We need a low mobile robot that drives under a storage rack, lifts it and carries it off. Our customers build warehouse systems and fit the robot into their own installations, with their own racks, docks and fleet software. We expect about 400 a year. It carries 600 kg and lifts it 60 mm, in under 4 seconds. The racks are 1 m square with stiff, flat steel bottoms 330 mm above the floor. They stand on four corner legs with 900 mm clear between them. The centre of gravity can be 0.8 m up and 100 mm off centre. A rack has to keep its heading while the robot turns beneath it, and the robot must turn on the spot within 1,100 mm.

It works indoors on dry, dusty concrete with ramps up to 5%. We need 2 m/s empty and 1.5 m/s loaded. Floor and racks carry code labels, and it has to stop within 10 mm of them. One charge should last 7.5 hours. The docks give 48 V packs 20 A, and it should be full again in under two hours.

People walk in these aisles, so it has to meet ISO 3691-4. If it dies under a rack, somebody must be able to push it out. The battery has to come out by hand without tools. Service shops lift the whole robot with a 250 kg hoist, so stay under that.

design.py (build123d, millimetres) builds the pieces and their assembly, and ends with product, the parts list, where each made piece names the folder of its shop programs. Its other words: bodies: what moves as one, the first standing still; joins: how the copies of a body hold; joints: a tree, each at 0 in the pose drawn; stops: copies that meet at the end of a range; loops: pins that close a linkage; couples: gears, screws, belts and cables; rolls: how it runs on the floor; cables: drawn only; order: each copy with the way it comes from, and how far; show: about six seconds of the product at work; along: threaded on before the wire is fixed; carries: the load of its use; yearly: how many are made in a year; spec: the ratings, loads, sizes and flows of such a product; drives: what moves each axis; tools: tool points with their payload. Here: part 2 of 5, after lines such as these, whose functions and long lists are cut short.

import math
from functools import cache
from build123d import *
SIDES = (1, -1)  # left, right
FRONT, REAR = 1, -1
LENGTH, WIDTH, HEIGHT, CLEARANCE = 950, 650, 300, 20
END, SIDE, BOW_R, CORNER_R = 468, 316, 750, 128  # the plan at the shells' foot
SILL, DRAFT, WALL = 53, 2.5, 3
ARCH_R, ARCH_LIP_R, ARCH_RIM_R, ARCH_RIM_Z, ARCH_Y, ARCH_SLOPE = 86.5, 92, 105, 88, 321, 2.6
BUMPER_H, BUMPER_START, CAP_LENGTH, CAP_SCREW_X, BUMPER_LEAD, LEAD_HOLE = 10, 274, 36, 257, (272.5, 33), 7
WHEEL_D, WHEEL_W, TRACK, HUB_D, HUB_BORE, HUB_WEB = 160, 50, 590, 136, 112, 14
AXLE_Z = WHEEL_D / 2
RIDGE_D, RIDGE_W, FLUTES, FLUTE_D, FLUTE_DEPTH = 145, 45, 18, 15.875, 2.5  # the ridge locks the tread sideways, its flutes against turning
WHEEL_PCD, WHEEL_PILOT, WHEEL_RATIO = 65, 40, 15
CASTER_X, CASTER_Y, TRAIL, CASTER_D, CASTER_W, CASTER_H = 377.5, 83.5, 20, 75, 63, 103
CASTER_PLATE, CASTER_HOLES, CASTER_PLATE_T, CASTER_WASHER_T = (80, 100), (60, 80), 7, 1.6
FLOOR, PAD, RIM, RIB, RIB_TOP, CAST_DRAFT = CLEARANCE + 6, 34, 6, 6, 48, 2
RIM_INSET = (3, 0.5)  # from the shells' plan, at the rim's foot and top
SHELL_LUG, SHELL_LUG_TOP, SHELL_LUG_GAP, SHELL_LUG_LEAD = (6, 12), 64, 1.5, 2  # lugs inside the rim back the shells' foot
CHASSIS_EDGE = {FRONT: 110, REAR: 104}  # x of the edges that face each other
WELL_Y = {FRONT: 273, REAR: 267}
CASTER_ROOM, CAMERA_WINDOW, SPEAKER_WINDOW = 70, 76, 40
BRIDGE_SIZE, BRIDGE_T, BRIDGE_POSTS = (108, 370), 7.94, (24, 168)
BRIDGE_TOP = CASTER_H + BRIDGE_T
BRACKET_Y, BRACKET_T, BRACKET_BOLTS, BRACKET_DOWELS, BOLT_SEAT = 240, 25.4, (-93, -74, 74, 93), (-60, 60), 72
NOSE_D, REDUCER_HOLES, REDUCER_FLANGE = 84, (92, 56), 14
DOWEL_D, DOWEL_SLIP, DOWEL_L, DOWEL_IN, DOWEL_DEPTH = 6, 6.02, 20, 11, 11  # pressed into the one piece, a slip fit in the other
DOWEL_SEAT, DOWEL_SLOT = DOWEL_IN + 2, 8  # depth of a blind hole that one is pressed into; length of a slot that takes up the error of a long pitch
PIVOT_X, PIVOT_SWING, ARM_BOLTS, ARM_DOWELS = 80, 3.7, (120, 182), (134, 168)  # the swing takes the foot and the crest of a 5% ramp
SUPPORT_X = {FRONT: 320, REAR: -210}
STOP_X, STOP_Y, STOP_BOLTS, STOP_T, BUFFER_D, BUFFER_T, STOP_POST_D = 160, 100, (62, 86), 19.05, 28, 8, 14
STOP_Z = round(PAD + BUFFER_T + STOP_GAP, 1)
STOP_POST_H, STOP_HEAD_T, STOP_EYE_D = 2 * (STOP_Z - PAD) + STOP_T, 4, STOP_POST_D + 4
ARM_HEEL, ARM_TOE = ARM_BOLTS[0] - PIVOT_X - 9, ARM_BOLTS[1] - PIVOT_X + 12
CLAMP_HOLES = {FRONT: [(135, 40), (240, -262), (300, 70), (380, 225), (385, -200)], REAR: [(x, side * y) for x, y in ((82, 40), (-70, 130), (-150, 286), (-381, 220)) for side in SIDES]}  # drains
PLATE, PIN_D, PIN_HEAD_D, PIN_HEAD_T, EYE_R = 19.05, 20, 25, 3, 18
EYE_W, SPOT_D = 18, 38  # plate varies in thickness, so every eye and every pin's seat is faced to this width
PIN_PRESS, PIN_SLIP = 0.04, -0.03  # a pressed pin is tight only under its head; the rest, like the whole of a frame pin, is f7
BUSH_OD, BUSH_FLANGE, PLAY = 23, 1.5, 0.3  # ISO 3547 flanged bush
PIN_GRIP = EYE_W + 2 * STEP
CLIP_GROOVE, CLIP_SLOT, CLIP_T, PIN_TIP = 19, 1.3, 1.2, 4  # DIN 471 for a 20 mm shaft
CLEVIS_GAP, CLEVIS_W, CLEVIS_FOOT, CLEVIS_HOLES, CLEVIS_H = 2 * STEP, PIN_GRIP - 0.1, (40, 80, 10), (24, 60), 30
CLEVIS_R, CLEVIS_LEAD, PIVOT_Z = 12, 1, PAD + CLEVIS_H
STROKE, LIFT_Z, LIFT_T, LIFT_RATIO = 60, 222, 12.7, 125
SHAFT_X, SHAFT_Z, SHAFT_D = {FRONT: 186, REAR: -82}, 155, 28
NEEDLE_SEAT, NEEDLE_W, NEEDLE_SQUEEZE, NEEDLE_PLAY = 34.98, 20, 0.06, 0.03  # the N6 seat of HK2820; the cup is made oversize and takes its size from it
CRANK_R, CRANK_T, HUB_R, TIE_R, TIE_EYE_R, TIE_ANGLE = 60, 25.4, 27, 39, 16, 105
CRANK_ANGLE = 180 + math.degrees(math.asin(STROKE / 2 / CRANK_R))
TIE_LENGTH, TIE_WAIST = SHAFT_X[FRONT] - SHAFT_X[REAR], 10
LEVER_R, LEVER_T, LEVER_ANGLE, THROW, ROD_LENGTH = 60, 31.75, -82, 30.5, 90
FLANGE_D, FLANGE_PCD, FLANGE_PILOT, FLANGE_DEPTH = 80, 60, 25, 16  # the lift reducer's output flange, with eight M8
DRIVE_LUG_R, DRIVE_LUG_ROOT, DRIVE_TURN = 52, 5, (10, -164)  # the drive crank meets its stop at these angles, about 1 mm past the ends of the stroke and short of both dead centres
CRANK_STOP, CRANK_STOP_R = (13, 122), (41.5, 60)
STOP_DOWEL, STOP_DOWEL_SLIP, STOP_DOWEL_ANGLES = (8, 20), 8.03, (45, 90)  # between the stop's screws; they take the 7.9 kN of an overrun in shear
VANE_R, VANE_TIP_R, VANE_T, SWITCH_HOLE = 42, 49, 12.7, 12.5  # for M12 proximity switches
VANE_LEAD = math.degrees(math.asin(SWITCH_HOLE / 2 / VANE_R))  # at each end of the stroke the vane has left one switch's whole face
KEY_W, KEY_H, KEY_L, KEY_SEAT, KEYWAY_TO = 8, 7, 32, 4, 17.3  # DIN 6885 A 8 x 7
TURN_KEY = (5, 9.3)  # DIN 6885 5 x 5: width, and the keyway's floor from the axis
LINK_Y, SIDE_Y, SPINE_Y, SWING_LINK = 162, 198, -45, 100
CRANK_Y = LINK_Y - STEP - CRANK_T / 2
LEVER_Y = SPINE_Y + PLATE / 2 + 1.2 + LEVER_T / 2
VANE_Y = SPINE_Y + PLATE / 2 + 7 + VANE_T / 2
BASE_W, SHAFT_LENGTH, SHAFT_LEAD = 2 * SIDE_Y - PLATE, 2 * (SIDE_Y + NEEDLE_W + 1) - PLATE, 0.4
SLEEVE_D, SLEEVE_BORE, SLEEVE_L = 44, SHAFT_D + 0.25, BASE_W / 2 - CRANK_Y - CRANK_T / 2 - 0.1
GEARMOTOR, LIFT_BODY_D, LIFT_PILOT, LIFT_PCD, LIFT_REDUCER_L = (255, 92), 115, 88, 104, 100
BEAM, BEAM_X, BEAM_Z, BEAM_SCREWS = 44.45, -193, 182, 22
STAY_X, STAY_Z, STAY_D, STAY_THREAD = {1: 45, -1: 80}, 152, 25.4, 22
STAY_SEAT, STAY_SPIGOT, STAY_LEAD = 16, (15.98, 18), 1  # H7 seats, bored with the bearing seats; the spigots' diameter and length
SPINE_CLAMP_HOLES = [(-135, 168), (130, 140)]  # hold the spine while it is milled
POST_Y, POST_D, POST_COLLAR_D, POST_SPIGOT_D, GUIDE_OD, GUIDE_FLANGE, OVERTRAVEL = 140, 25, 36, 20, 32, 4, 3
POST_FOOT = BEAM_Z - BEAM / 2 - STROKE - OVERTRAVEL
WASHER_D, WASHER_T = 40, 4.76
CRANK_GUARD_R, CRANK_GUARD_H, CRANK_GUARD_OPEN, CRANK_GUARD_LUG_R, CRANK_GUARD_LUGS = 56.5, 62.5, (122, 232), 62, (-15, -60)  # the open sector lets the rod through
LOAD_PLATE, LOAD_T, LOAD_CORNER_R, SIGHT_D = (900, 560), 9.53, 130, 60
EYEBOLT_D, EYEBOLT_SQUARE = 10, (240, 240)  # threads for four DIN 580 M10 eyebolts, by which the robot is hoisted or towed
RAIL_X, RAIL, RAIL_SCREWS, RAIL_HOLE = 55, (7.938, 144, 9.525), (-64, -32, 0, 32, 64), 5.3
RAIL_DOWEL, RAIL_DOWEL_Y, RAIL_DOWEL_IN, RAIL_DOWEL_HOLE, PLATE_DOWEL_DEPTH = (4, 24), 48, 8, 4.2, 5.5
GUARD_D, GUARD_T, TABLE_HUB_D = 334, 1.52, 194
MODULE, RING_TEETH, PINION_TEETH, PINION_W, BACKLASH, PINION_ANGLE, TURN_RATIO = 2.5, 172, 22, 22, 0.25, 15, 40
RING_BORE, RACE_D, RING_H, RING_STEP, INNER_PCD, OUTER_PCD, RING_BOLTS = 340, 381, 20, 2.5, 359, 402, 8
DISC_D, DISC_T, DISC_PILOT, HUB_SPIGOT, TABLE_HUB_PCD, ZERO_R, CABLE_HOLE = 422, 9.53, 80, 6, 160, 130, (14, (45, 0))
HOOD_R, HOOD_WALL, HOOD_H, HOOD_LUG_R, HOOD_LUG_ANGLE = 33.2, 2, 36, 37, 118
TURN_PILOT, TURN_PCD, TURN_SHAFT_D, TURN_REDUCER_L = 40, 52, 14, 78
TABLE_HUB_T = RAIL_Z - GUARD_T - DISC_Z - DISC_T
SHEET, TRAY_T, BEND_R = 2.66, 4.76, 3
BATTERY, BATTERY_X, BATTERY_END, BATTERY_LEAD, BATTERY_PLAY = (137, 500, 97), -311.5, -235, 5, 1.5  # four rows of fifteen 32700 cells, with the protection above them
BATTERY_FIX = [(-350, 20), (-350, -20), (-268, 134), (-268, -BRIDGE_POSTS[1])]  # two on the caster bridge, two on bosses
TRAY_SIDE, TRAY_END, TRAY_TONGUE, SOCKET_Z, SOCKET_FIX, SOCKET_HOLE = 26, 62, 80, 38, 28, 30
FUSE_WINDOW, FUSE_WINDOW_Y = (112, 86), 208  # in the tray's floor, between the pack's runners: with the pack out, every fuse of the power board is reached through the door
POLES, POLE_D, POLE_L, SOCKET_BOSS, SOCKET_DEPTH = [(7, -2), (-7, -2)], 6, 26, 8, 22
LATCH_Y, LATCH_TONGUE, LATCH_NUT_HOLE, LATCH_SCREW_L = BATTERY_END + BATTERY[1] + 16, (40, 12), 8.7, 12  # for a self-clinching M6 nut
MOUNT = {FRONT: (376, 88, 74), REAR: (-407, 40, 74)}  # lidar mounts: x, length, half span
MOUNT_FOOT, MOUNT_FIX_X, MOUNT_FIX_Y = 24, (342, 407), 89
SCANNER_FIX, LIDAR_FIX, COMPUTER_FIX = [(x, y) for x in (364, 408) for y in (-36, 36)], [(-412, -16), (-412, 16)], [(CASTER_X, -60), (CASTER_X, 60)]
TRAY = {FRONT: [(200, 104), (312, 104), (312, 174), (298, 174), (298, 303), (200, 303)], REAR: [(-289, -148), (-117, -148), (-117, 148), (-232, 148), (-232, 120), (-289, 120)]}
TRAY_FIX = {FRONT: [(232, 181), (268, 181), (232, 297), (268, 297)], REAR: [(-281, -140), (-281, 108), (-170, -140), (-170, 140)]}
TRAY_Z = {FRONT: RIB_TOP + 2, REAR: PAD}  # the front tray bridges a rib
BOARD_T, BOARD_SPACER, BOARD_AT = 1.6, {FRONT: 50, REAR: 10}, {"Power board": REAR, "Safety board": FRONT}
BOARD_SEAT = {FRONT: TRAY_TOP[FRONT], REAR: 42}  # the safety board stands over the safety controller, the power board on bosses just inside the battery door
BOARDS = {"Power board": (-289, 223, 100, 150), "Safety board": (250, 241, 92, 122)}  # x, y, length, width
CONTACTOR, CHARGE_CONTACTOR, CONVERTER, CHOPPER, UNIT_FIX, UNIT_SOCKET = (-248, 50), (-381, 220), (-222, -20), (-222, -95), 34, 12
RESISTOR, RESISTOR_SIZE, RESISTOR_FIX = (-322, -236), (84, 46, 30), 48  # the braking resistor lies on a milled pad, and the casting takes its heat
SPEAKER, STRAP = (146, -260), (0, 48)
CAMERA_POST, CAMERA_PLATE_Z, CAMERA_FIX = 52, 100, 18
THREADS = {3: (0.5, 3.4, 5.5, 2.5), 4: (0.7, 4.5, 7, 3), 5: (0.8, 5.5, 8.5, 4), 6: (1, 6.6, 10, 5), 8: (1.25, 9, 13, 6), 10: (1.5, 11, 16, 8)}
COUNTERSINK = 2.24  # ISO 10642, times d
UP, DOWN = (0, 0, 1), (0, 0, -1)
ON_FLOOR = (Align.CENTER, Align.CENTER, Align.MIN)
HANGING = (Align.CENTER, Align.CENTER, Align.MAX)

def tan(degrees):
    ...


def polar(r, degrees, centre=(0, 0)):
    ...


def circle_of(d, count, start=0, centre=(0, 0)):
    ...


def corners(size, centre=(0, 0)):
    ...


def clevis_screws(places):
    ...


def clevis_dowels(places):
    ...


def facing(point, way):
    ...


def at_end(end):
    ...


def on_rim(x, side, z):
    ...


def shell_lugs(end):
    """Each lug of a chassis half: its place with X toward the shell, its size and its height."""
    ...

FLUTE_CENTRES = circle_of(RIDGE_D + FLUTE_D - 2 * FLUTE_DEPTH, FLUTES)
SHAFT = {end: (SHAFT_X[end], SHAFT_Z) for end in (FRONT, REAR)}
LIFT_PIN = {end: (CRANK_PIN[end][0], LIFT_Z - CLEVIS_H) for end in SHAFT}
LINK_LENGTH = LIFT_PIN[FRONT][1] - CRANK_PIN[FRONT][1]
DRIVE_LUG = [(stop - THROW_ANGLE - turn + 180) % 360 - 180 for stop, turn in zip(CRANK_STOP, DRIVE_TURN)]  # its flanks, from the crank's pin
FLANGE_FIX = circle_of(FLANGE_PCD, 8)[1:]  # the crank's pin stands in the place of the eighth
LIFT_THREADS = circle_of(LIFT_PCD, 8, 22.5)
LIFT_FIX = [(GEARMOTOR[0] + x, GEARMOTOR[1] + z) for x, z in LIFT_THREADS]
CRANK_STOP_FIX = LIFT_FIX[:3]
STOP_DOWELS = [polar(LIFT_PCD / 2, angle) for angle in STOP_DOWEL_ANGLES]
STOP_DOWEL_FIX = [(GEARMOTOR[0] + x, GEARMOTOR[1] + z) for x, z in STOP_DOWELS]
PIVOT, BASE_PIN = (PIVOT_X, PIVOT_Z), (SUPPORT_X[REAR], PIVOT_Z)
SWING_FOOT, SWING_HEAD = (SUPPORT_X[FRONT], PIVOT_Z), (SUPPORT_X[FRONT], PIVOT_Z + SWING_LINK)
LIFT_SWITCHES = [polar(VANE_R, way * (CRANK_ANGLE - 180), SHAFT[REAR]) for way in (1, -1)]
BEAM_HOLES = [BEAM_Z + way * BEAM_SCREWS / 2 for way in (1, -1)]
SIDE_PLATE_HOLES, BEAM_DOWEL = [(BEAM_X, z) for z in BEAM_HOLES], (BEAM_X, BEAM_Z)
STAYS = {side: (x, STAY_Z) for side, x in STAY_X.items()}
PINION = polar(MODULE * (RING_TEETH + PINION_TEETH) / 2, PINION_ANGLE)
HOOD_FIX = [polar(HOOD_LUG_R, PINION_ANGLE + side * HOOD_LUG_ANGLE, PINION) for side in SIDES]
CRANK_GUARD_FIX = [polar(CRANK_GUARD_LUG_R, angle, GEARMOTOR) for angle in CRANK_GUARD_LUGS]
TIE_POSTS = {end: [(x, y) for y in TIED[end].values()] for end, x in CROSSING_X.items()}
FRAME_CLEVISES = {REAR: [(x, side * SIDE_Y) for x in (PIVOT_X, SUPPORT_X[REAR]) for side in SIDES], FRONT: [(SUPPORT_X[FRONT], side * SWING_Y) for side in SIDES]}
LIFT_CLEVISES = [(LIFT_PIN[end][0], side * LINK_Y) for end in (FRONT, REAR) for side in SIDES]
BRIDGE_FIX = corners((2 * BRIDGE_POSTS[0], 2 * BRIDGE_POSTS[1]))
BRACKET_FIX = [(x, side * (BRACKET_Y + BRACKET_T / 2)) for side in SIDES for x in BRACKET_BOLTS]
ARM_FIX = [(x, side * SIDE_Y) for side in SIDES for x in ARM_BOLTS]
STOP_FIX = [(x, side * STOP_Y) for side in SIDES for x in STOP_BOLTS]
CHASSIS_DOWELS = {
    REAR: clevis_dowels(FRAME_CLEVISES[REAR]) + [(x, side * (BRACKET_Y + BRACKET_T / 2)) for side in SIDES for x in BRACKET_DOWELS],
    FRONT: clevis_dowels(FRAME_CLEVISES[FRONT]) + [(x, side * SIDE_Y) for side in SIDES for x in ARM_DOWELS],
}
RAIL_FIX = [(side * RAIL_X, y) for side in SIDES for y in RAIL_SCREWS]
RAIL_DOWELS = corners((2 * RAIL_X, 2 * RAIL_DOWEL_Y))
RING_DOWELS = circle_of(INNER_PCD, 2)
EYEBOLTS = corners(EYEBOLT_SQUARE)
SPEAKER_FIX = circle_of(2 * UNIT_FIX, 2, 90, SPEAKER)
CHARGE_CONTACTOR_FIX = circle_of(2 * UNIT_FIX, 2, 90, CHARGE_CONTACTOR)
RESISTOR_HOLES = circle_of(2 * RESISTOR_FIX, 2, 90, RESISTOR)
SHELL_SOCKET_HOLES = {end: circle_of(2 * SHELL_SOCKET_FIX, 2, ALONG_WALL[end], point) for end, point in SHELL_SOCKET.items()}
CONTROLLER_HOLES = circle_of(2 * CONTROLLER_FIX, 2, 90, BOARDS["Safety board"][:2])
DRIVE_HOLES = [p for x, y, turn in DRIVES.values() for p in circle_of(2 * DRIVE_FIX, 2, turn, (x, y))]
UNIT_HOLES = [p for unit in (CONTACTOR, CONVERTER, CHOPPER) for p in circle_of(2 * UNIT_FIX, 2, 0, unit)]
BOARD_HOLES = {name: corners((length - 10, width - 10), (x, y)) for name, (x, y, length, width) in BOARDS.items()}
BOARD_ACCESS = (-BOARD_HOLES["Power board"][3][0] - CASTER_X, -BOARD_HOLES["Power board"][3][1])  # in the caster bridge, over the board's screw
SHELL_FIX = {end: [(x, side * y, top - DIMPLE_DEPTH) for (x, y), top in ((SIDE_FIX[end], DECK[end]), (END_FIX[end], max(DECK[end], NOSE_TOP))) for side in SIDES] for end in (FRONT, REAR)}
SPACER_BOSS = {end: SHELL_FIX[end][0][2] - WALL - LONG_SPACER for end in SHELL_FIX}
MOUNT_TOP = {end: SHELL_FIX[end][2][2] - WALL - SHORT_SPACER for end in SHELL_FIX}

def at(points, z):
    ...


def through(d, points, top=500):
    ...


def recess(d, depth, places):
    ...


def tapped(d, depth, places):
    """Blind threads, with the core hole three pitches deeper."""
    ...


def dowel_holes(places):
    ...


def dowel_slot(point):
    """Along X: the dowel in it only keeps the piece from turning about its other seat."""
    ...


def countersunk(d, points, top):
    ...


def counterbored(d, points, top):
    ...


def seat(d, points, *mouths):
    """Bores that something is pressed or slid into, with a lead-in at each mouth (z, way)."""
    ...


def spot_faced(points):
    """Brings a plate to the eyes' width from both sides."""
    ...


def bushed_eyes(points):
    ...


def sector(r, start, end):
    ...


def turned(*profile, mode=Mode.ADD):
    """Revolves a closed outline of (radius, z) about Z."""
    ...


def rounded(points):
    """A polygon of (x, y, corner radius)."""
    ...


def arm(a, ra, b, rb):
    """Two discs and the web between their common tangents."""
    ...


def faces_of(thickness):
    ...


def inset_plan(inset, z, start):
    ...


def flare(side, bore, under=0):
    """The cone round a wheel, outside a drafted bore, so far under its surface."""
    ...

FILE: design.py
def make_bumper_cap():
    """Closes the end of a bumper; its screw is the origin, and X runs toward the wheel."""
    back, tip, high = CAP_SCREW_X - BUMPER_START + 0.2, CAP_SCREW_X - BUMPER_START + CAP_LENGTH, WIDTH / 2 - SIDE + RIM_INSET[0] - 0.8
    with BuildPart() as piece:
        with BuildSketch(Plane.XZ):
            Polygon((back, 0), (tip, 0), (tip, 2.5), (5, high), (back, high), align=None)
        extrude(amount=BUMPER_H / 2, both=True)
        chamfer(piece.edges().filter_by(lambda e: e.center().Z > 3 and abs(e.center().Y) > 4 and e.length > 12), 1.5)
        through(THREADS[3][1], [(0, 0)])
        recess(6.5, high - 4, [(0, 0, high)])
    return piece.part


# ---------------------------------------------------------------- chassis

@cache
def rim_body(start):
    """All within the chassis' rim at the front end, with the feet of the wheel arches."""
    cones = [flare(side, 10) for side in SIDES]
    with BuildPart() as flares:
        add(cones)
        with Locations((0, 0, CLEARANCE)):
            Box(400, 700, SILL - CLEARANCE, align=ON_FLOOR, mode=Mode.INTERSECT)
    with BuildPart() as body:
        loft([inset_plan(RIM_INSET[0], CLEARANCE, start + 1), inset_plan(RIM_INSET[1], SILL, start)], ruled=True)
        add(flares.part)
    return body.part


def rectangle(centre, size, r, z, grow=0):
    with BuildSketch(Plane.XY.offset(z)) as outline:
        with Locations(centre):
            RectangleRounded(size[0] + 2 * grow, size[1] + 2 * grow, r + grow)
    return outline.sketch


def pad(point, size, top):
    """Stands on the floor with draft: a round boss if size is one number."""
    with BuildPart() as body:
        if isinstance(size, tuple):
            loft([rectangle(point, size, min(4, min(size) / 2 - 0.5), z, (top - z) * tan(CAST_DRAFT)) for z in (FLOOR - 1, top)], ruled=True)
        else:
            with at([point], FLOOR - 1):
                Cone(size / 2 + (top - FLOOR + 1) * tan(CAST_DRAFT), size / 2, top - FLOOR + 1, align=ON_FLOOR)
    return body.part


def rib(a, b, top=RIB_TOP):
    return pad(((a[0] + b[0]) / 2, (a[1] + b[1]) / 2), (abs(b[0] - a[0]) + RIB, abs(b[1] - a[1]) + RIB), top)


def shell_lug(size, top):
    """Its bevel leads the shell's foot past it."""
    post = pad((0, 0), size, top)
    with BuildPart() as body:
        add(post)
        chamfer(body.faces().sort_by(Axis.Z)[-1].edges(), SHELL_LUG_LEAD)
    return body.part


def seat_thread(d):
    return max(2 * d, 8)


def chassis_seats(end):
    """The machined seats of a chassis half: points, size of each pad or boss, height, and the thread at its holes."""
    posts = [(end * CASTER_X + x, y) for x, y in BRIDGE_FIX]
    spacers = [p[:2] for p in SHELL_FIX[end][:2]]
    seats = [(posts, 20, CASTER_H, 8, posts), (spacers, 14, SPACER_BOSS[end], 5, spacers), (TRAY_FIX[end], 14, TRAY_Z[end], 5, TRAY_FIX[end]),
             (FRAME_CLEVISES[end], (CLEVIS_FOOT[0] + 5, CLEVIS_FOOT[1] + 6), PAD, 8, clevis_screws(FRAME_CLEVISES[end])), (SHELL_SOCKET_HOLES[end], 14, PAD, 4, SHELL_SOCKET_HOLES[end])]
    if end == FRONT:
        stops = [(STOP_X, side * STOP_Y) for side in SIDES]
        arms = [(sum(ARM_BOLTS) / 2 + 1, side * SIDE_Y) for side in SIDES]
        return seats + [(arms, (84, 30), PAD, 10, ARM_FIX), (stops, BUFFER_D + 4, PAD, 8, stops), ([SPEAKER], (56, 2 * UNIT_FIX + 14), PAD, 4, SPEAKER_FIX)]
    brackets = [(0, side * (BRACKET_Y + BRACKET_T / 2 + 0.8)) for side in SIDES]
    stops = [(sum(STOP_BOLTS) / 2 + 2, side * STOP_Y) for side in SIDES]
    camera = circle_of(2 * CAMERA_POST, 2)
    return seats + [
        (brackets, (208, BRACKET_T + 0.6), PAD, 10, BRACKET_FIX),
        (stops, (50, 22), STOP_Z, 8, STOP_FIX), (BATTERY_FIX[2:], 16, BRIDGE_TOP, 5, BATTERY_FIX[2:]),
        (camera, 14, CAMERA_PLATE_Z, 5, camera), ([STRAP], 14, PAD, 4, [STRAP]), (CHARGE_CONTACTOR_FIX, 16, PAD, 4, CHARGE_CONTACTOR_FIX),
        (BOARD_HOLES["Power board"], 10, BOARD_SEAT[REAR], 3, BOARD_HOLES["Power board"]), ([RESISTOR], (RESISTOR_SIZE[1] + 3, 2 * RESISTOR_FIX + 14), PAD, 4, RESISTOR_HOLES),
    ]


def chassis_features(end, stock=0):
    """Pads and bosses, with stock for machining, the shell's lugs and the ribs."""
    edge, (half, y) = CHASSIS_EDGE[end], BRIDGE_POSTS
    near, far = end * (CASTER_X - half), end * (CASTER_X + half)
    features = [pad(point, size, top + stock) for points, size, top, _, _ in chassis_seats(end) for point in points]
    features += [place * shell_lug(size, top) for place, size, top in shell_lugs(end)]
    for side in SIDES:
        features += [rib((near, side * y), (far, side * y), CASTER_H - 20), rib((far, side * y), (end * 439, side * y)), pad((end * CAP_SCREW_X, side * 304), (14, 14), PAD - 2)]
        if end == REAR:
            features += [rib((near, side * y), (near, side * 303), RIB_TOP - 1), rib((near, side * y), (SUPPORT_X[REAR] - 32, side * y), RIB_TOP - 2)]
    if end == REAR:
        features += [pad((PIVOT_X + 11, side * (STOP_Y + 35)), (24, 60), PAD - 1) for side in SIDES]
        features += [pad((SUPPORT_X[REAR] - 36, side * (y + 3)), (36, 24), PAD - 1) for side in SIDES]
        features += [pad((SUPPORT_X[REAR] + 84, side * (SIDE_Y + 14)), (196, 104), PAD - 2) for side in SIDES]  # leads the lift's load to the wheel's bracket
        return features + [rib((-110, -308), (-110, 308)), rib((-299, -y), (-299, y), RIB_TOP - 4), rib((edge - 5, -145), (edge - 5, 145), RIB_TOP - 6)]
    for side in SIDES:
        features += [rib((ARM_BOLTS[1] + 22, side * SIDE_Y), (SUPPORT_X[FRONT] - 30, side * SIDE_Y), RIB_TOP - 1), rib((201, side * 100), (201, side * 308), RIB_TOP - 2), rib((near, side * y), (near, side * 303), RIB_TOP - 1),
                     pad(((ARM_BOLTS[0] + near) / 2, side * (SIDE_Y - 6)), (near - ARM_BOLTS[0], 36), PAD - 1)]
    return features + [rib((edge + 5, -172), (edge + 5, 172), RIB_TOP - 8)]


@cache
def chassis_room(end):
    """The hollow of a chassis half, inside its rim and its wheel wells."""
    with BuildPart() as hollow:
        loft([inset_plan(RIM_INSET[0] + RIM, FLOOR, -124), inset_plan(RIM_INSET[1] + RIM, SILL, -125)], ruled=True)
        fillet(hollow.faces().sort_by(Axis.Z)[0].edges(), 3)
        with Locations(*[(0, side * (WELL_Y[end] + 31), AXLE_Z) for side in SIDES]):
            Cylinder(ARCH_R + RIM, 60, rotation=(90, 0, 0), mode=Mode.SUBTRACT)
    return hollow.part.rotate(Axis.Z, 90 - 90 * end)


@cache
def chassis_openings(end):
    """Wheel wells, the casters' room, a window for the speaker or the floor camera, and all that belongs to the other half."""
    with BuildPart() as openings:
        with BuildSketch(Plane.XY.offset(CLEARANCE - 4)):
            with Locations((end * CASTER_X, 0)):
                SlotCenterToCenter(2 * CASTER_Y, 2 * CASTER_ROOM, rotation=90)
            with Locations(SPEAKER if end == FRONT else (0, 0)):
                Circle((SPEAKER_WINDOW if end == FRONT else CAMERA_WINDOW) / 2)
            with Locations((CHASSIS_EDGE[end] - end * 150, 0)):
                Rectangle(300, 2 * WELL_Y[end])
            with Locations(*[(-end * 100, side * (WELL_Y[end] + 35)) for side in SIDES]):
                Rectangle(200, 70)
        extrude(amount=SILL + 8 - CLEARANCE)
        with Locations(*[(0, side * (WELL_Y[end] + 35), AXLE_Z) for side in SIDES]):
            Cylinder(ARCH_R, 70, rotation=(90, 0, 0))
    return openings.part


def cap_places(end):
    return [on_rim(end * CAP_SCREW_X, side, CLEARANCE + BUMPER_H / 2) for side in SIDES]


def lead_place(end):
    return on_rim(end * BUMPER_LEAD[0], -end, BUMPER_LEAD[1])


def chassis_casting(end, stock=0):
    body, room, features, openings = at_end(end) * rim_body(-130), chassis_room(end), chassis_features(end, stock), chassis_openings(end)
    with BuildPart() as casting:
        add(body)
        add(room, mode=Mode.SUBTRACT)
        for feature in features:
            add(feature)
        add(openings, mode=Mode.SUBTRACT)
    return casting.part


def chassis(end):
    casting = chassis_casting(end)
    with BuildPart() as piece:
        add(casting)
        for _, _, top, d, holes in chassis_seats(end):
            if top == PAD:
                through(d, holes)
            else:
                tapped(d, seat_thread(d), [(x, y, top) for x, y in holes])
        through(THREADS[6][1], CLAMP_HOLES[end])
        through(4, TIE_POSTS[end])
        through(DOWEL_D, CHASSIS_DOWELS[end])
        tapped(3, 8, cap_places(end))
        recess(LEAD_HOLE, 14, [lead_place(end) * Pos(0, 0, 2)])
    return piece.part


def make_front_chassis():
    return chassis(FRONT)


def make_rear_chassis():
    return chassis(REAR)


def bridge_threads():
    return {8: [p for side in SIDES for p in corners(CASTER_HOLES, (0, side * CASTER_Y))],
            5: [(x - CASTER_X, side * MOUNT_FIX_Y) for x in MOUNT_FIX_X for side in SIDES] + [(-x - CASTER_X, y) for x, y in BATTERY_FIX[:2]],
            4: [(x - CASTER_X, y) for x, y in COMPUTER_FIX]}


def make_caster_bridge():
    """Carries two casters below, and a lidar mount and the computer or the battery tray above."""
    with BuildPart() as piece:
        with BuildSketch():
            RectangleRounded(*BRIDGE_SIZE, 12)
        extrude(amount=BRIDGE_T)
        countersunk(8, BRIDGE_FIX, BRIDGE_T)
        through(THREADS[8][1], [BOARD_ACCESS])
        for d, points in bridge_threads().items():
            through(d, points)
    return piece.part


def make_drive_bracket():
    """Holds a wheel reducer by its nose; the origin is on the axle."""
    foot, ear, reach = PAD - AXLE_Z, BOLT_SEAT - AXLE_Z, BRACKET_BOLTS[-1] + 10
    half = [(reach, foot, 0), (reach, ear, 2), (56, ear, 9), (56, 38, 12), (28, 52, 20)]
    with BuildPart() as piece:
        extrude(rounded(half + [(-x, y, r) for x, y, r in half[::-1]]), amount=BRACKET_T / 2, both=True)
        seat(NOSE_D + 0.02, [(0, 0)], faces_of(BRACKET_T)[1])
        counterbored(8, corners(REDUCER_HOLES), BRACKET_T / 2)
        recess(THREADS[10][1], ear - foot + 1, [facing((x, ear + 1, 0), (0, 1, 0)) for x in BRACKET_BOLTS])
        dowel_holes([facing((x, foot, 0), (0, -1, 0)) for x in BRACKET_DOWELS])
    return piece.part


def hub_rim():
    """Where the tread lies on the hub, from the inner face to the outer."""
    half = [(HUB_D / 2, -WHEEL_W / 2), (HUB_D / 2, -RIDGE_W / 2), (RIDGE_D / 2, -RIDGE_W / 2)]
    return half + [(r, -z) for r, z in half[::-1]]


def make_wheel_hub():
    """Z points outboard from the wheel's middle; the web's pilot and six bolts go on the reducer's flange."""
    face, web = WHEEL_W / 2, WHEEL_W / 2 - HUB_WEB
    with BuildPart() as piece:
        turned((0, web + 3), (WHEEL_PILOT / 2 + 0.02, web + 3), (WHEEL_PILOT / 2 + 0.02, web), (HUB_BORE / 2, web), (HUB_BORE / 2, -face), *hub_rim(), (0, face))
        through(FLUTE_D, FLUTE_CENTRES)
        counterbored(8, circle_of(WHEEL_PCD, 6), face)
        through(5, circle_of(WHEEL_PCD, 2, 30))  # jacking threads
        through(3, [polar(WHEEL_PCD / 2, -90)])
    return piece.part


def hub_core():
    """All within the hub's fluted rim."""
    with BuildPart() as body:
        turned((0, -WHEEL_W / 2), *hub_rim(), (0, WHEEL_W / 2))
        through(FLUTE_D, FLUTE_CENTRES)
    return body.part


def make_tread():
    """Bonded to the blasted and primed rim, and keyed in its flutes."""
    face, r, hub = WHEEL_W / 2, WHEEL_D / 2, hub_core()
    with BuildPart() as piece:
        turned((0, -face), (r - 2.5, -face), (r - 0.4, 2 - face), (r, 0), (r - 0.4, face - 2), (r - 2.5, face), (0, face))
        add(hub, mode=Mode.SUBTRACT)
    return piece.part


def make_stop_arm():
    with BuildPart() as piece:
        extrude(arm((STOP_BOLTS[0], 0), BUFFER_D / 2 + 2, (STOP_X, 0), BUFFER_D / 2 + 3), amount=STOP_T)
        through(THREADS[8][1], [(x, 0) for x in STOP_BOLTS])
        through(STOP_EYE_D, [(STOP_X, 0)])
    return piece.part


def make_stop_post():
    bore = THREADS[8][1] / 2
    with BuildPart() as piece:
        turned((bore, 0), (STOP_POST_D / 2 - 0.5, 0), (STOP_POST_D / 2, 0.5), (STOP_POST_D / 2, STOP_POST_H), (BUFFER_D / 2, STOP_POST_H), (BUFFER_D / 2, STOP_POST_H + STOP_HEAD_T), (bore, STOP_POST_H + STOP_HEAD_T))
    return piece.part


# ---------------------------------------------------------------- pin joints and lift

def clevis_section(stock=0):
    """The extruded section, across and up, with so much stock on both sides of the cheeks."""
    _, foot_w, foot_t = CLEVIS_FOOT
    outside, inside, top = CLEVIS_W / 2 + stock, CLEVIS_GAP / 2 - stock, CLEVIS_H + EYE_R
    half = [(foot_w / 2, 0), (foot_w / 2, foot_t), (outside, foot_t), (outside, top), (inside + CLEVIS_LEAD + stock, top), (inside, top - CLEVIS_LEAD - stock), (inside, foot_t)]
    return half + [(-y, z) for y, z in half[::-1]]


def clevis(hole):
    with BuildPart() as piece:
        with BuildSketch(Plane.YZ):
            Polygon(*clevis_section(), align=None)
        extrude(amount=CLEVIS_FOOT[0] / 2, both=True)
        with BuildSketch(Plane.XZ):
            with Locations((0, CLEVIS_H + EYE_R)):
                RectangleRounded(CLEVIS_FOOT[0], 2 * CLEVIS_FOOT[1], CLEVIS_R, align=(Align.CENTER, Align.MAX))
        extrude(amount=CLEVIS_FOOT[1], both=True, mode=Mode.INTERSECT)
        through(hole, corners(CLEVIS_HOLES))
        through(DOWEL_SLIP, clevis_dowels([(0, 0)]))
        recess(PIN_D, 2 * CLEVIS_W, [facing((0, CLEVIS_W, CLEVIS_H), (0, 1, 0))])
    return piece.part


def make_frame_clevis():
    return clevis(THREADS[8][1])


def make_lift_clevis():
    return clevis(8)


def pin_shank(fit, stock=0):
    """From the circlip's groove to the head: the journal, and a lead-in to the seat if that is thicker."""
    journal, tight = (PIN_D + PIN_SLIP) / 2 + stock, (PIN_D + fit) / 2 + stock
    return [(journal, -PIN_GRIP), *([(journal, -EYE_W - PLAY), (tight, -EYE_W)] if fit > PIN_SLIP else []), (tight, 0)]


def pin(fit):
    shank, groove, tip = pin_shank(fit), -PIN_GRIP - CLIP_SLOT, -PIN_GRIP - PIN_TIP
    r = shank[0][0]
    with BuildPart() as piece:
        turned((0, tip), (r - 0.8, tip), (r, tip + 0.8), (r, groove), (CLIP_GROOVE / 2, groove), (CLIP_GROOVE / 2, -PIN_GRIP), *shank,
               (PIN_HEAD_D / 2, 0), (PIN_HEAD_D / 2, PIN_HEAD_T - 0.5), (PIN_HEAD_D / 2 - 0.5, PIN_HEAD_T), (0, PIN_HEAD_T))
    return piece.part


def make_pin():
    return pin(PIN_PRESS)


def make_frame_pin():
    return pin(PIN_SLIP)


def link_outline(length, waist=EYE_R):
    with BuildSketch() as outline:
        if waist < EYE_R:
            with Locations((0, 0), (length, 0)):
                Circle(EYE_R)
        with Locations((length / 2, 0)):
            SlotCenterToCenter(length, 2 * waist)
    return outline.sketch


def link(length, waist=EYE_R):
    """Two bushed eyes, the first at the origin."""
    with BuildPart() as piece:
        extrude(link_outline(length, waist), amount=PLATE / 2, both=True)
        bushed_eyes([(0, 0), (length, 0)])
    return piece.part


def make_lift_link():
    return link(LINK_LENGTH)


def make_swing_link():
    return link(SWING_LINK)


def make_connecting_rod():
    return link(ROD_LENGTH)


def make_tie_rod():
    return link(TIE_LENGTH, TIE_WAIST)


def pivot_arm_outline(stock=0):
    foot, top = PAD - PIVOT_Z, BOLT_SEAT - PIVOT_Z
    with BuildSketch() as outline:
        Polygon((0, -EYE_R), (ARM_HEEL - 8, -EYE_R), (ARM_HEEL, foot), *([(ARM_HEEL, foot - stock)] if stock else []), (ARM_TOE, foot - stock), (ARM_TOE, top), (0, top), align=None)
        Circle(EYE_R)
    return outline.sketch


def make_pivot_arm():
    """On the front chassis: its tail is the chassis pivot's eye, which is the origin."""
    foot, top = PAD - PIVOT_Z, BOLT_SEAT - PIVOT_Z
    with BuildPart() as piece:
        extrude(pivot_arm_outline(), amount=PLATE / 2, both=True)
        bushed_eyes([(0, 0)])
        recess(THREADS[10][1], top - foot, [facing((x - PIVOT_X, top, 0), (0, 1, 0)) for x in ARM_BOLTS])
        dowel_holes([facing((x - PIVOT_X, foot, 0), (0, -1, 0)) for x in ARM_DOWELS])
    return piece.part


def keyed_bore(thickness, hub_r, d=SHAFT_D, key=KEY_W, to=KEYWAY_TO, keys=2):
    """A bore with its keyways along X, and the thread of a set screw over the key on +X."""
    seat(d + 0.02, [(0, 0)], faces_of(thickness)[0])
    with Locations((0 if keys == 2 else to / 2, 0)):
        Box(keys * to, key, thickness, mode=Mode.SUBTRACT)
    if hub_r:
        recess(6, hub_r - to + 4, [facing((hub_r + 3, 0, 0), (1, 0, 0))])


def sunk_pin_hole(point, thickness, way):
    """A pin is pressed through an eye's width; its head lies in a counterbore on that side."""
    through(PIN_D, [point])
    recess(PIN_HEAD_D + 1, thickness - EYE_W, [facing((*point, way * thickness / 2), (0, 0, way))])


def key_frame(angle):
    """An arm's angle on a shaft, whose keys lie in line with the cranks."""
    return angle - CRANK_ANGLE + 180


def bell_crank(side):
    tip, top = polar(CRANK_R, 180), polar(TIE_R, key_frame(TIE_ANGLE))
    arms = [arm((0, 0), HUB_R, tip, EYE_R), arm((0, 0), HUB_R, top, TIE_EYE_R)]
    with BuildPart() as piece:
        with BuildSketch() as outline:
            add(arms)
            fillet(outline.vertices().sort_by_distance((*polar(HUB_R + 6, (180 + key_frame(TIE_ANGLE)) / 2), 0))[0], 9)
        extrude(amount=CRANK_T / 2, both=True)
        keyed_bore(CRANK_T, HUB_R)
        sunk_pin_hole(tip, CRANK_T, side)
        sunk_pin_hole(top, CRANK_T, -side)
    return piece.part


def make_left_crank():
    return bell_crank(1)


def make_right_crank():
    return bell_crank(-1)


def make_lever():
    eye = polar(LEVER_R, key_frame(LEVER_ANGLE))
    with BuildPart() as piece:
        extrude(arm((0, 0), HUB_R + 2, eye, EYE_R), amount=LEVER_T / 2, both=True)
        keyed_bore(LEVER_T, HUB_R + 2)
        sunk_pin_hole(eye, LEVER_T, 1)
    return piece.part


def drive_crank_outline(root=DRIVE_LUG_ROOT):
    """A disc with the lug that meets the crank stop; root is the radius at the foot of its flanks."""
    lug = sector(DRIVE_LUG_R, *DRIVE_LUG[::-1])
    with BuildSketch() as outline:
        add(lug)
        Circle(FLANGE_D / 2)
        fillet([outline.vertices().sort_by_distance((*polar(FLANGE_D / 2, angle), 0))[0] for angle in DRIVE_LUG], root)
    return outline.sketch

def make_drive_crank():
    """Bolted flat on the reducer's flange, which lies at +Z; the rod runs over the sunk bolts."""
    with BuildPart() as piece:
        extrude(drive_crank_outline(), amount=CRANK_T / 2, both=True)
        seat(FLANGE_PILOT + 0.02, [(0, 0)], faces_of(CRANK_T)[0])
        sunk_pin_hole((THROW, 0), CRANK_T, 1)
        through(THREADS[8][1], FLANGE_FIX)
        recess(THREADS[8][2] + 1.3, 8.3, [facing((x, y, -CRANK_T / 2), DOWN) for x, y in FLANGE_FIX])
    return piece.part


def make_crank_stop():
    """The lift's hard stop at both ends; drawn as it stands on the spine."""
    inner, outer = CRANK_STOP_R
    band = sector(outer, *CRANK_STOP)
    with BuildPart() as piece:
        with BuildSketch() as outline:
            add(band)
            Circle(inner, mode=Mode.SUBTRACT)
            fillet(outline.vertices().sort_by_distance((0, 0, 0))[:2], DRIVE_LUG_ROOT)
        extrude(amount=PLATE)
        through(THREADS[6][1], LIFT_THREADS[:len(CRANK_STOP_FIX)])
        through(STOP_DOWEL_SLIP, STOP_DOWELS)
    return piece.part


def make_switch_vane():
    """Covers both proximity switches, and leaves the upper one about 8 mm before the top and the lower one as far before the bottom; the lift creeps the rest by its encoder. A cut lead reads as an end too."""
    half = 2 * (CRANK_ANGLE - 180) - VANE_LEAD
    blade = sector(VANE_TIP_R, 180 - half, 180 + half)
    with BuildPart() as piece:
        with BuildSketch():
            add(blade)
            Circle(HUB_R)
        extrude(amount=VANE_T / 2, both=True)
        keyed_bore(VANE_T, HUB_R, keys=1)
    return piece.part


def key_seats(end):
    """The keys of a cross shaft: y, and the side of the shaft (1 or -1) for each. Those of the cranks stop short of the sleeves."""
    crank = CRANK_Y - (KEY_L - CRANK_T) / 2 - 0.3
    middle = [(LEVER_Y, way) for way in SIDES] if end == FRONT else [(VANE_Y + 5, -1)]
    return [(crank, way) for way in SIDES] + middle + [(-crank, way) for way in SIDES]


def cross_shaft(end):
    with BuildPart() as piece:
        Cylinder(SHAFT_D / 2, SHAFT_LENGTH)
        chamfer(piece.edges().filter_by(GeomType.CIRCLE), SHAFT_LEAD)
        for y, way in key_seats(end):
            with BuildSketch(Plane((way * (SHAFT_D / 2 - KEY_SEAT), 0, -y), (0, 0, -1), (way, 0, 0))):
                SlotOverall(KEY_L + 0.2, KEY_W)
            extrude(amount=KEY_H, mode=Mode.SUBTRACT)
        tapped(8, 18, [facing((0, 0, z), way) for z, way in faces_of(SHAFT_LENGTH)])
    return piece.part


def make_shaft_sleeve():
    """Sets a crank's distance from its side plate."""
    bore, outside = SLEEVE_BORE / 2, SLEEVE_D / 2
    with BuildPart() as piece:
        turned((bore, 0), (outside, 0), (outside, SLEEVE_L), (bore + 0.5, SLEEVE_L), (bore, SLEEVE_L - 0.5))
    return piece.part


def make_front_shaft():
    return cross_shaft(FRONT)


def make_rear_shaft():
    return cross_shaft(REAR)


def make_end_washer():
    with BuildPart() as piece:
        Cylinder(WASHER_D / 2, WASHER_T, align=ON_FLOOR)
        through(THREADS[8][1], [(0, 0)])
    return piece.part


def side_plate_outline():
    """With a notch through which each lift pin goes in."""
    back, top, (nose, head) = BEAM_X - BEAM / 2, SHAFT_Z + 30, SWING_HEAD
    outline = [(back, BEAM_Z + BEAM / 2, 4), (back, 135, 0), (-180, 108, 0), (-92, 124, 30), (-40, 133, 30), (110, 133, 60), (200, 118, 40), (240, head - EYE_R, 30),
               (nose, head - EYE_R, 0), (nose, head + EYE_R, 0), (SHAFT_X[FRONT], top, 0), (-156, top, 10), (-172, BEAM_Z + BEAM / 2, 6)]
    shapes = [rounded(outline), arm((BEAM_X + 10, 135), 32, BASE_PIN, EYE_R)]
    with BuildSketch() as plate:
        add(shapes)
        fillet(plate.vertices().sort_by_distance((-160, 112, 0))[0], 20)
        with Locations(SWING_HEAD):
            Circle(EYE_R)
        with Locations(*LIFT_PIN.values()):
            Circle(PIN_HEAD_D / 2 + 1.5, mode=Mode.SUBTRACT)
    return plate.sketch


def make_side_plate():
    """Drawn as it stands, in x and z: it carries both cross shafts, is pinned to the rear chassis, and reaches over the lift's motor to a swing link."""
    with BuildPart() as piece:
        extrude(side_plate_outline(), amount=PLATE / 2, both=True)
        seat(NEEDLE_SEAT, SHAFT.values(), faces_of(PLATE)[0])
        bushed_eyes([BASE_PIN])
        spot_faced([SWING_HEAD])
        seat(PIN_D, [SWING_HEAD], *faces_of(EYE_W))
        seat(STAY_SEAT, STAYS.values(), *faces_of(PLATE))
        through(THREADS[8][1], SIDE_PLATE_HOLES)
        dowel_slot(BEAM_DOWEL)
    return piece.part


def spine_outline(stock=0):
    """With so much stock on the end that is milled for the guide beam."""
    back, foot, top = BEAM_X + BEAM / 2, SHAFT_Z - 33, BEAM_Z + BEAM / 2
    shapes = [rounded([(back, top, 0), (back, top - BEAM, 0), (-110, foot, 30), (50, foot, 60), (*polar(56, 245, GEARMOTOR), 0), (SHAFT_X[FRONT], SHAFT_Z + 33, 0), (-120, SHAFT_Z + 33, 30), (-150, top, 10)]),
              arm(GEARMOTOR, 60, SHAFT[FRONT], 33)]
    with BuildSketch() as plate:
        add(shapes)
        with Locations(*CRANK_GUARD_FIX):
            Circle(7)
        if stock:
            with Locations((back, BEAM_Z)):
                Rectangle(stock, BEAM, align=(Align.MAX, Align.CENTER))
    return plate.sketch


def make_spine():
    """Drawn as it stands: it carries the lift's gearmotor and the middle bearings of both cross shafts, which take the rod's thrust and the tie rods' pull."""
    back = BEAM_X + BEAM / 2
    with BuildPart() as piece:
        extrude(spine_outline(), amount=PLATE / 2, both=True)
        tapped(4, 8, [facing((x, z, -PLATE / 2), DOWN) for x, z in CRANK_GUARD_FIX])
        seat(NEEDLE_SEAT, SHAFT.values(), faces_of(PLATE)[1])
        seat(LIFT_PILOT + 0.02, [GEARMOTOR], faces_of(PLATE)[1])
        through(SWITCH_HOLE, LIFT_SWITCHES)
        seat(STAY_SEAT, STAYS.values(), *faces_of(PLATE))
        through(THREADS[8][1], SPINE_CLAMP_HOLES)
        through(STOP_DOWEL[0], STOP_DOWEL_FIX)
        through(THREADS[6][1], LIFT_FIX)
        recess(THREADS[6][2] + 1, 6.3, [facing((x, z, -PLATE / 2), DOWN) for x, z in LIFT_FIX[len(CRANK_STOP_FIX):]])
        tapped(8, 18, [facing((back, z, 0), (-1, 0, 0)) for z in BEAM_HOLES])
        recess(DOWEL_D, DOWEL_SEAT, [facing((back, BEAM_Z, 0), (-1, 0, 0))])
    return piece.part


def make_crank_guard():
    """Keeps fingers and cables from the drive crank; it stands on the spine, Z to the left and Y down."""
    lugs, inside = [polar(CRANK_GUARD_LUG_R, -angle) for angle in CRANK_GUARD_LUGS], CRANK_GUARD_H - HOOD_WALL
    over_stop = sector(2 * CRANK_GUARD_R, -CRANK_STOP[1] - 2, 2 - CRANK_STOP[0])
    with BuildPart() as piece:
        Cylinder(CRANK_GUARD_R, CRANK_GUARD_H, align=ON_FLOOR)
        fillet(piece.edges().group_by(Axis.Z)[-1], HOOD_WALL)
        with BuildSketch():
            with Locations(*lugs):
                Circle(7)
        extrude(amount=4)
        Cylinder(CRANK_GUARD_R - HOOD_WALL, inside, align=ON_FLOOR, mode=Mode.SUBTRACT)
        with BuildSketch():
            Polygon((0, 0), *[polar(2 * CRANK_GUARD_R, -angle) for angle in CRANK_GUARD_OPEN[::-1]], align=None)
        extrude(amount=inside, dir=UP, mode=Mode.SUBTRACT)
        extrude(over_stop, amount=PLATE + 7, dir=UP, mode=Mode.SUBTRACT)
        through(THREADS[4][1], lugs)
    return piece.part


def make_guide_beam():
    with BuildPart() as piece:
        Box(BEAM, BASE_W, BEAM)
        seat(GUIDE_OD, [(0, side * POST_Y) for side in SIDES], faces_of(BEAM)[0])
        tapped(8, 18, [facing((0, side * BASE_W / 2, z - BEAM_Z), (0, side, 0)) for side in SIDES for z in BEAM_HOLES])
        recess(DOWEL_D, DOWEL_SEAT, [facing((0, side * BASE_W / 2, 0), (0, side, 0)) for side in SIDES])
        recess(THREADS[8][1], BEAM, [facing((BEAM / 2, SPINE_Y, z - BEAM_Z), (1, 0, 0)) for z in BEAM_HOLES])
        dowel_holes([facing((BEAM / 2, SPINE_Y, 0), (1, 0, 0))])
    return piece.part


def stay_length(side):
    return BASE_W / 2 - side * SPINE_Y - PLATE / 2


def stay_end(side):
    """From the spigot's tip to the shoulder."""
    r, shoulder = STAY_SPIGOT[0] / 2, stay_length(side) / 2
    tip = shoulder + STAY_SPIGOT[1]
    return [(r - STAY_LEAD, tip), (r, tip - STAY_LEAD), (r, shoulder), (STAY_D / 2, shoulder)]


def stay(side):
    """Its spigots bring the bearing seats of spine and side plate into line."""
    upper = stay_end(side)
    tip = upper[0][1]
    with BuildPart() as piece:
        turned((0, tip), *upper, *[(r, -z) for r, z in upper[::-1]], (0, -tip))
        tapped(8, STAY_THREAD, [facing((0, 0, z), way) for z, way in faces_of(2 * tip)])
    return piece.part


def make_long_stay():
    return stay(1)


def make_short_stay():
    return stay(-1)


def post_outline():
    """From the lift plate's underside: spigot, collar and the running length."""
    collar = BEAM_Z + BEAM / 2 + GUIDE_FLANGE + OVERTRAVEL - LIFT_Z
    foot, spigot, r = POST_FOOT - LIFT_Z, POST_SPIGOT_D / 2 - 0.01, POST_D / 2 - 0.01
    return [(r - 0.8, foot), (r, foot + 0.8), (r, collar), (POST_COLLAR_D / 2, collar), (POST_COLLAR_D / 2, 0), (spigot, 0), (spigot, LIFT_T - 1.2), (spigot - 0.5, LIFT_T - 0.7)]


def make_guide_post():
    outline = post_outline()
    with BuildPart() as piece:
        turned((0, outline[0][1]), *outline, (0, outline[-1][1]))
        tapped(8, 18, [facing((0, 0, outline[0][1]), DOWN), facing((0, 0, outline[-1][1]), UP)])
    return piece.part


def make_lift_plate():
    """Carries the slewing ring and its drive; the spoke across its opening holds the rack camera."""
    half = [(221, 100, 60), (160, 206, 8), (-162, 206, 20), (-216, 152, 12)]
    shapes = [rounded(half + [(x, -y, r) for x, y, r in half[::-1]]), arm((195, HOOD_FIX[1][1]), 20, HOOD_FIX[1], 5)]
    with BuildPart() as piece:
        with BuildSketch():
            add(shapes)
            with Locations(PINION):
                Circle(HOOD_R)
        extrude(amount=LIFT_T)
        with BuildSketch() as opening:
            Circle(150)
            Rectangle(400, 60, mode=Mode.SUBTRACT)
            fillet(opening.vertices(), 10)
        extrude(amount=LIFT_T, mode=Mode.SUBTRACT)
        countersunk(8, clevis_screws(LIFT_CLEVISES), LIFT_T)
        countersunk(5, circle_of(TURN_PCD, 4, 45, PINION), LIFT_T)
        seat(POST_SPIGOT_D, [(BEAM_X, side * POST_Y) for side in SIDES], (LIFT_T, UP))
        seat(TURN_PILOT + 0.02, [PINION], (LIFT_T, UP))
        through(8, circle_of(INNER_PCD, RING_BOLTS, 22.5))
        through(DOWEL_D, clevis_dowels(LIFT_CLEVISES))
        through(DOWEL_SLIP, RING_DOWELS[:1])
        dowel_slot(RING_DOWELS[1])
        through(3, HOOD_FIX)
        through(SWITCH_HOLE, [(-ZERO_R, 0)])
        through(THREADS[4][1], [(0, side * CAMERA_FIX) for side in SIDES])
        through(CABLE_HOLE[0], [CABLE_HOLE[1]])
    return piece.part


# ---------------------------------------------------------------- turntable

def gear(teeth):
    """An involute spur gear of 20 degrees, with a tooth on +X."""
    pitch_r = MODULE * teeth / 2
    base_r, root_r, tip_r = pitch_r * math.cos(math.radians(20)), pitch_r - 1.25 * MODULE, pitch_r + MODULE

    def half_tooth(r):
        pressure = math.acos(min(1, base_r / r))
        return math.degrees((math.pi * MODULE - BACKLASH) / (4 * pitch_r) + tan(20) - math.radians(20) - math.tan(pressure) + pressure)

    start = max(base_r, root_r)
    flank = [start, (start + tip_r) / 2, tip_r]
    edges = []
    for k in range(teeth):
        middle = 360 * k / teeth
        for way in (-1, 1):
            edges.append(Edge.make_three_point_arc(*[polar(r, middle + way * half_tooth(r)) for r in flank]))
            if start > root_r:
                edges.append(Edge.make_line(*[polar(r, middle + way * half_tooth(start)) for r in (root_r, start)]))
        edges.append(Edge.make_line(*[polar(tip_r, middle + way * half_tooth(tip_r)) for way in (-1, 1)]))
        edges.append(Edge.make_line(polar(root_r, middle + half_tooth(start)), polar(root_r, middle + 360 / teeth - half_tooth(start))))
    return Face(Wire(edges))


def make_pinion():
    with BuildPart() as piece:
        extrude(gear(PINION_TEETH), amount=PINION_W / 2, both=True)
        keyed_bore(PINION_W, 0, TURN_SHAFT_D, *TURN_KEY, 1)
    return piece.part


def make_pinion_hood():
    """Keeps fingers from the mesh; X points away from the ring."""
    lugs, inside = [polar(HOOD_LUG_R, side * HOOD_LUG_ANGLE) for side in SIDES], HOOD_R - HOOD_WALL
    with BuildPart() as piece:
        Cylinder(HOOD_R, HOOD_H, align=ON_FLOOR)
        fillet(piece.edges().group_by(Axis.Z)[-1], HOOD_WALL)
        with BuildSketch():
            with Locations(*lugs):
                Circle(4.5)
        extrude(amount=4)
        Cylinder(inside, HOOD_H - HOOD_WALL, align=ON_FLOOR, mode=Mode.SUBTRACT)
        with Locations((-MODULE * (RING_TEETH + PINION_TEETH) / 2, 0)):
            Cylinder(MODULE * (RING_TEETH + 2) / 2 + 3, HOOD_H - HOOD_WALL, align=ON_FLOOR, mode=Mode.SUBTRACT)
        through(THREADS[3][1], lugs)
    return piece.part


def make_turntable_disc():
    with BuildPart() as piece:
        Cylinder(DISC_D / 2, DISC_T, align=ON_FLOOR)
        seat(DISC_PILOT + 0.02, [(0, 0)], (DISC_T, UP))
        countersunk(8, circle_of(OUTER_PCD, RING_BOLTS, 22.5), DISC_T)
        through(THREADS[8][1], circle_of(TABLE_HUB_PCD, 6))
        through(6, [(-ZERO_R, 0)])
    return piece.part


def make_turntable_hub():
    with BuildPart() as piece:
        turned((SIGHT_D / 2, -HUB_SPIGOT), (DISC_PILOT / 2 - 0.62, -HUB_SPIGOT), (DISC_PILOT / 2 - 0.02, 0.6 - HUB_SPIGOT), (DISC_PILOT / 2 - 0.02, 0), (TABLE_HUB_D / 2, 0), (TABLE_HUB_D / 2, TABLE_HUB_T), (SIGHT_D / 2, TABLE_HUB_T))
        through(8, circle_of(TABLE_HUB_PCD, 6))
        through(5, RAIL_FIX)
        through(RAIL_DOWEL[0], RAIL_DOWELS)
    return piece.part


def make_guard_disc():
    with BuildPart() as piece:
        Cylinder(GUARD_D / 2, GUARD_T, align=ON_FLOOR)
        through(SIGHT_D, [(0, 0)])
        through(THREADS[5][1], RAIL_FIX)
        through(RAIL_DOWEL_HOLE, RAIL_DOWELS)
    return piece.part


def make_plate_rail():
    with BuildPart() as piece:
        Box(*RAIL, align=ON_FLOOR)
        through(RAIL_HOLE, [(0, y) for y in RAIL_SCREWS])
        through(RAIL_DOWEL_HOLE, [(0, side * RAIL_DOWEL_Y) for side in SIDES])
    return piece.part


def make_load_plate():
    with BuildPart() as piece:
        with BuildSketch():
            RectangleRounded(*LOAD_PLATE, LOAD_CORNER_R)
        extrude(amount=LOAD_T)
        recess(RAIL_DOWEL_HOLE, PLATE_DOWEL_DEPTH, [facing((x, y, 0), DOWN) for x, y in RAIL_DOWELS])
        through(SIGHT_D, [(0, 0)])
        countersunk(5, RAIL_FIX, LOAD_T)
        through(EYEBOLT_D, EYEBOLTS)
    return piece.part


# ---------------------------------------------------------------- trays and mounts

def folded(points, length, plane, thickness=SHEET):
    """A strip bent at right angles along a polyline of its mid-plane, as long as given to both sides of the plane."""
    with BuildSketch(plane) as section:
        with BuildLine() as line:
            FilletPolyline(*points, radius=BEND_R + thickness / 2)
        trace(line.line, thickness)
    extrude(section.sketch, amount=length / 2, both=True)


def mount_height(end):
    return MOUNT_TOP[end] - BRIDGE_TOP


def mount_holes(end):
    """Holes for the feet's screws, the lidar's and the shell's spacers, from the mount's middle."""
    x0 = MOUNT[end][0]
    feet = [(end * x - x0, side * MOUNT_FIX_Y) for x in MOUNT_FIX_X[end < 0:] for side in SIDES]
    return feet, [(x - x0, y) for x, y in (SCANNER_FIX if end == FRONT else LIDAR_FIX)], [(x - x0, y) for x, y, _ in SHELL_FIX[end][2:]]


def lidar_mount(end):
    _, length, half = MOUNT[end]
    low, high = SHEET / 2, mount_height(end) - SHEET / 2
    feet, lidar, spacers = mount_holes(end)
    with BuildPart() as piece:
        folded([(-half - MOUNT_FOOT, low), (-half, low), (-half, high), (half, high), (half, low), (half + MOUNT_FOOT, low)], length, Plane.YZ)
        through(THREADS[5][1], feet + lidar + spacers)
    return piece.part


def make_scanner_mount():
    return lidar_mount(FRONT)


def make_lidar_mount():
    return lidar_mount(REAR)


def battery_tray_size():
    """Inside width, and y of its open end, of its sides' other end and of its end wall's inner face."""
    return BATTERY[0] + 2 * BATTERY_PLAY, BATTERY_END + BATTERY[1], BATTERY_END - 13, BATTERY_END - SOCKET_DEPTH


def fuse_window():
    return rectangle((0, FUSE_WINDOW_Y), FUSE_WINDOW, 10, 0)


def make_battery_tray():
    width, mouth, root, wall = battery_tray_size()
    half = width / 2 + SHEET / 2
    with BuildPart() as piece:
        folded([(-half, TRAY_SIDE), (-half, SHEET / 2), (half, SHEET / 2), (half, TRAY_SIDE)], mouth - root, Plane.XZ.offset(-(mouth + root) / 2))
        folded([(root, SHEET / 2), (wall - SHEET / 2, SHEET / 2), (wall - SHEET / 2, TRAY_END)], TRAY_TONGUE, Plane.YZ)
        with Locations((0, mouth)):
            Box(LATCH_TONGUE[0], LATCH_Y + LATCH_TONGUE[1] - mouth, SHEET, align=(Align.CENTER, Align.MIN, Align.MIN))
        through(THREADS[5][1], [(x - BATTERY_X, y) for x, y in BATTERY_FIX])
        through(LATCH_NUT_HOLE, [(0, LATCH_Y)])
        extrude(fuse_window(), amount=SHEET, mode=Mode.SUBTRACT)
        for d, xs in ((THREADS[4][1], (-SOCKET_FIX, SOCKET_FIX)), (SOCKET_HOLE, (0,))):
            recess(d, 10, [facing((x, wall + 1, SOCKET_Z), (0, 1, 0)) for x in xs])
    return piece.part


def tray_threads(end):
    """The tapped holes of an electronics tray, by size."""
    if end == FRONT:
        return {4: DRIVE_HOLES[4:] + CONTROLLER_HOLES, 3: BOARD_HOLES["Safety board"]}
    return {4: DRIVE_HOLES[:4] + UNIT_HOLES}


def tray(end):
    with BuildPart() as piece:
        extrude(rounded([(x, y, 3) for x, y in TRAY[end]]), amount=TRAY_T)
        through(THREADS[5][1], TRAY_FIX[end])
        for d, points in tray_threads(end).items():
            through(d, points)
    return piece.part


def make_front_tray():
    return tray(FRONT)


def make_rear_tray():
    return tray(REAR)


def make_camera_plate():
    with BuildPart() as piece:
        extrude(rectangle((0, 0), (2 * CAMERA_POST + 18, 50), 6, 0), amount=TRAY_T)
        through(THREADS[5][1], [(way * CAMERA_POST, 0) for way in SIDES])
        through(THREADS[4][1], [(0, side * CAMERA_FIX) for side in SIDES])
    return piece.part


def board(name):
    _, _, length, width = BOARDS[name]
    with BuildPart() as piece:
        Box(length, width, BOARD_T, align=ON_FLOOR)
        through(3.2, corners((length - 10, width - 10)))
    return piece.part


def make_power_board():
    return board("Power board")


def make_safety_board():
    return board("Safety board")



@cache
def screw(standard, d, length):
    r, (_, _, head, key) = d / 2, THREADS[d]
    top, outline = {
        "ISO4762": (d, [(r, 0), (head / 2, 0), (head / 2, 0.9 * d), (0.45 * head, d)]),
        "ISO7380": (0.55 * d, [(r, 0), (0.95 * d, 0), (0.95 * d, 0.08 * d), (0.86 * d, 0.22 * d), (0.38 * d, 0.55 * d)]),
        "ISO10642": (0, [(r, r - COUNTERSINK * r), (COUNTERSINK * r, 0)]),
        "ISO4026": (0, [(r, 0)]),
    }[standard]
    with BuildPart() as piece:
        turned((0, -length), (r - 0.4, -length), (r, 0.4 - length), *outline, (0, top))
        with BuildSketch(Plane.XY.offset(top)):
            RegularPolygon((key if standard == "ISO4762" else 0.55 * d) / 2, 6, major_radius=False)
        extrude(amount=-0.44 * d, mode=Mode.SUBTRACT)
    return piece.part


def ring(bore, outside, z0, z1):
    with BuildPart() as piece:
        turned((bore / 2, z0), (outside / 2, z0), (outside / 2, z1), (bore / 2, z1))
    return piece.part


def flanged_bush(bore, outside, flange_d, flange_t, length):
    with BuildPart() as piece:
        turned((bore / 2, -length), (outside / 2, -length), (outside / 2, 0), (flange_d / 2, 0), (flange_d / 2, flange_t), (bore / 2, flange_t))
    return piece.part


def circlip():
    with BuildPart() as piece:
        with BuildSketch():
            with Locations((-0.6, 0)):
                Circle(CLIP_GROOVE / 2 + 2.2)
            with Locations((11.5, 3), (11.5, -3)):
                Circle(2.3)
            Circle(CLIP_GROOVE / 2, mode=Mode.SUBTRACT)
            with Locations((12, 0)):
                Rectangle(8, 1.6, mode=Mode.SUBTRACT)
        extrude(amount=-CLIP_T)
    return piece.part


def parallel_key():
    with BuildPart() as piece:
        with BuildSketch(Plane((SHAFT_D / 2 - KEY_SEAT, 0, 0), (0, 0, 1), (1, 0, 0))):
            SlotOverall(KEY_L, KEY_W - 0.01)
        extrude(amount=KEY_H)
    return piece.part


def dowel(d, length):
    with BuildPart() as piece:
        turned((0, 0), (d / 2 - 0.5, 0), (d / 2, 0.5), (d / 2, length - 0.5), (d / 2 - 0.5, length), (0, length))
    return piece.part


def nut(d, across, height):
    with BuildPart() as piece:
        with BuildSketch():
            RegularPolygon(across / 2, 6, major_radius=False)
            Circle(d / 2, mode=Mode.SUBTRACT)
        extrude(amount=height)
    return piece.part


def spacer(d, across, length, stud):
    with BuildPart() as piece:
        with BuildSketch():
            RegularPolygon(across / 2, 6, major_radius=False)
        extrude(amount=length)
        Cylinder(d / 2, stud, align=HANGING)
        recess(d, min(12, length - 2), [(0, 0, length)])
    return piece.part


def rotor_outline(servo, play=0):
    """Shaft, magnet drum, brake disc and encoder disc."""
    frame, _, _, _, shaft, _, length = servo
    steps = [(shaft / 2, 0), (0.27 * frame, -22), (shaft / 2, -0.58 * length), (0.33 * frame, -0.7 * length), (5, -0.7 * length - 4), (0.2 * frame, 13 - length)]
    points = [(0, 30), (shaft / 2 + play, 30)]
    for (r0, _), (r1, z) in zip(steps, steps[1:]):
        z += play if r1 > r0 else -play
        points += [(r0 + play, z), (r1 + play, z)]
    return points + [(steps[-1][0] + play, 11 - length - play), (0, 11 - length - play)]
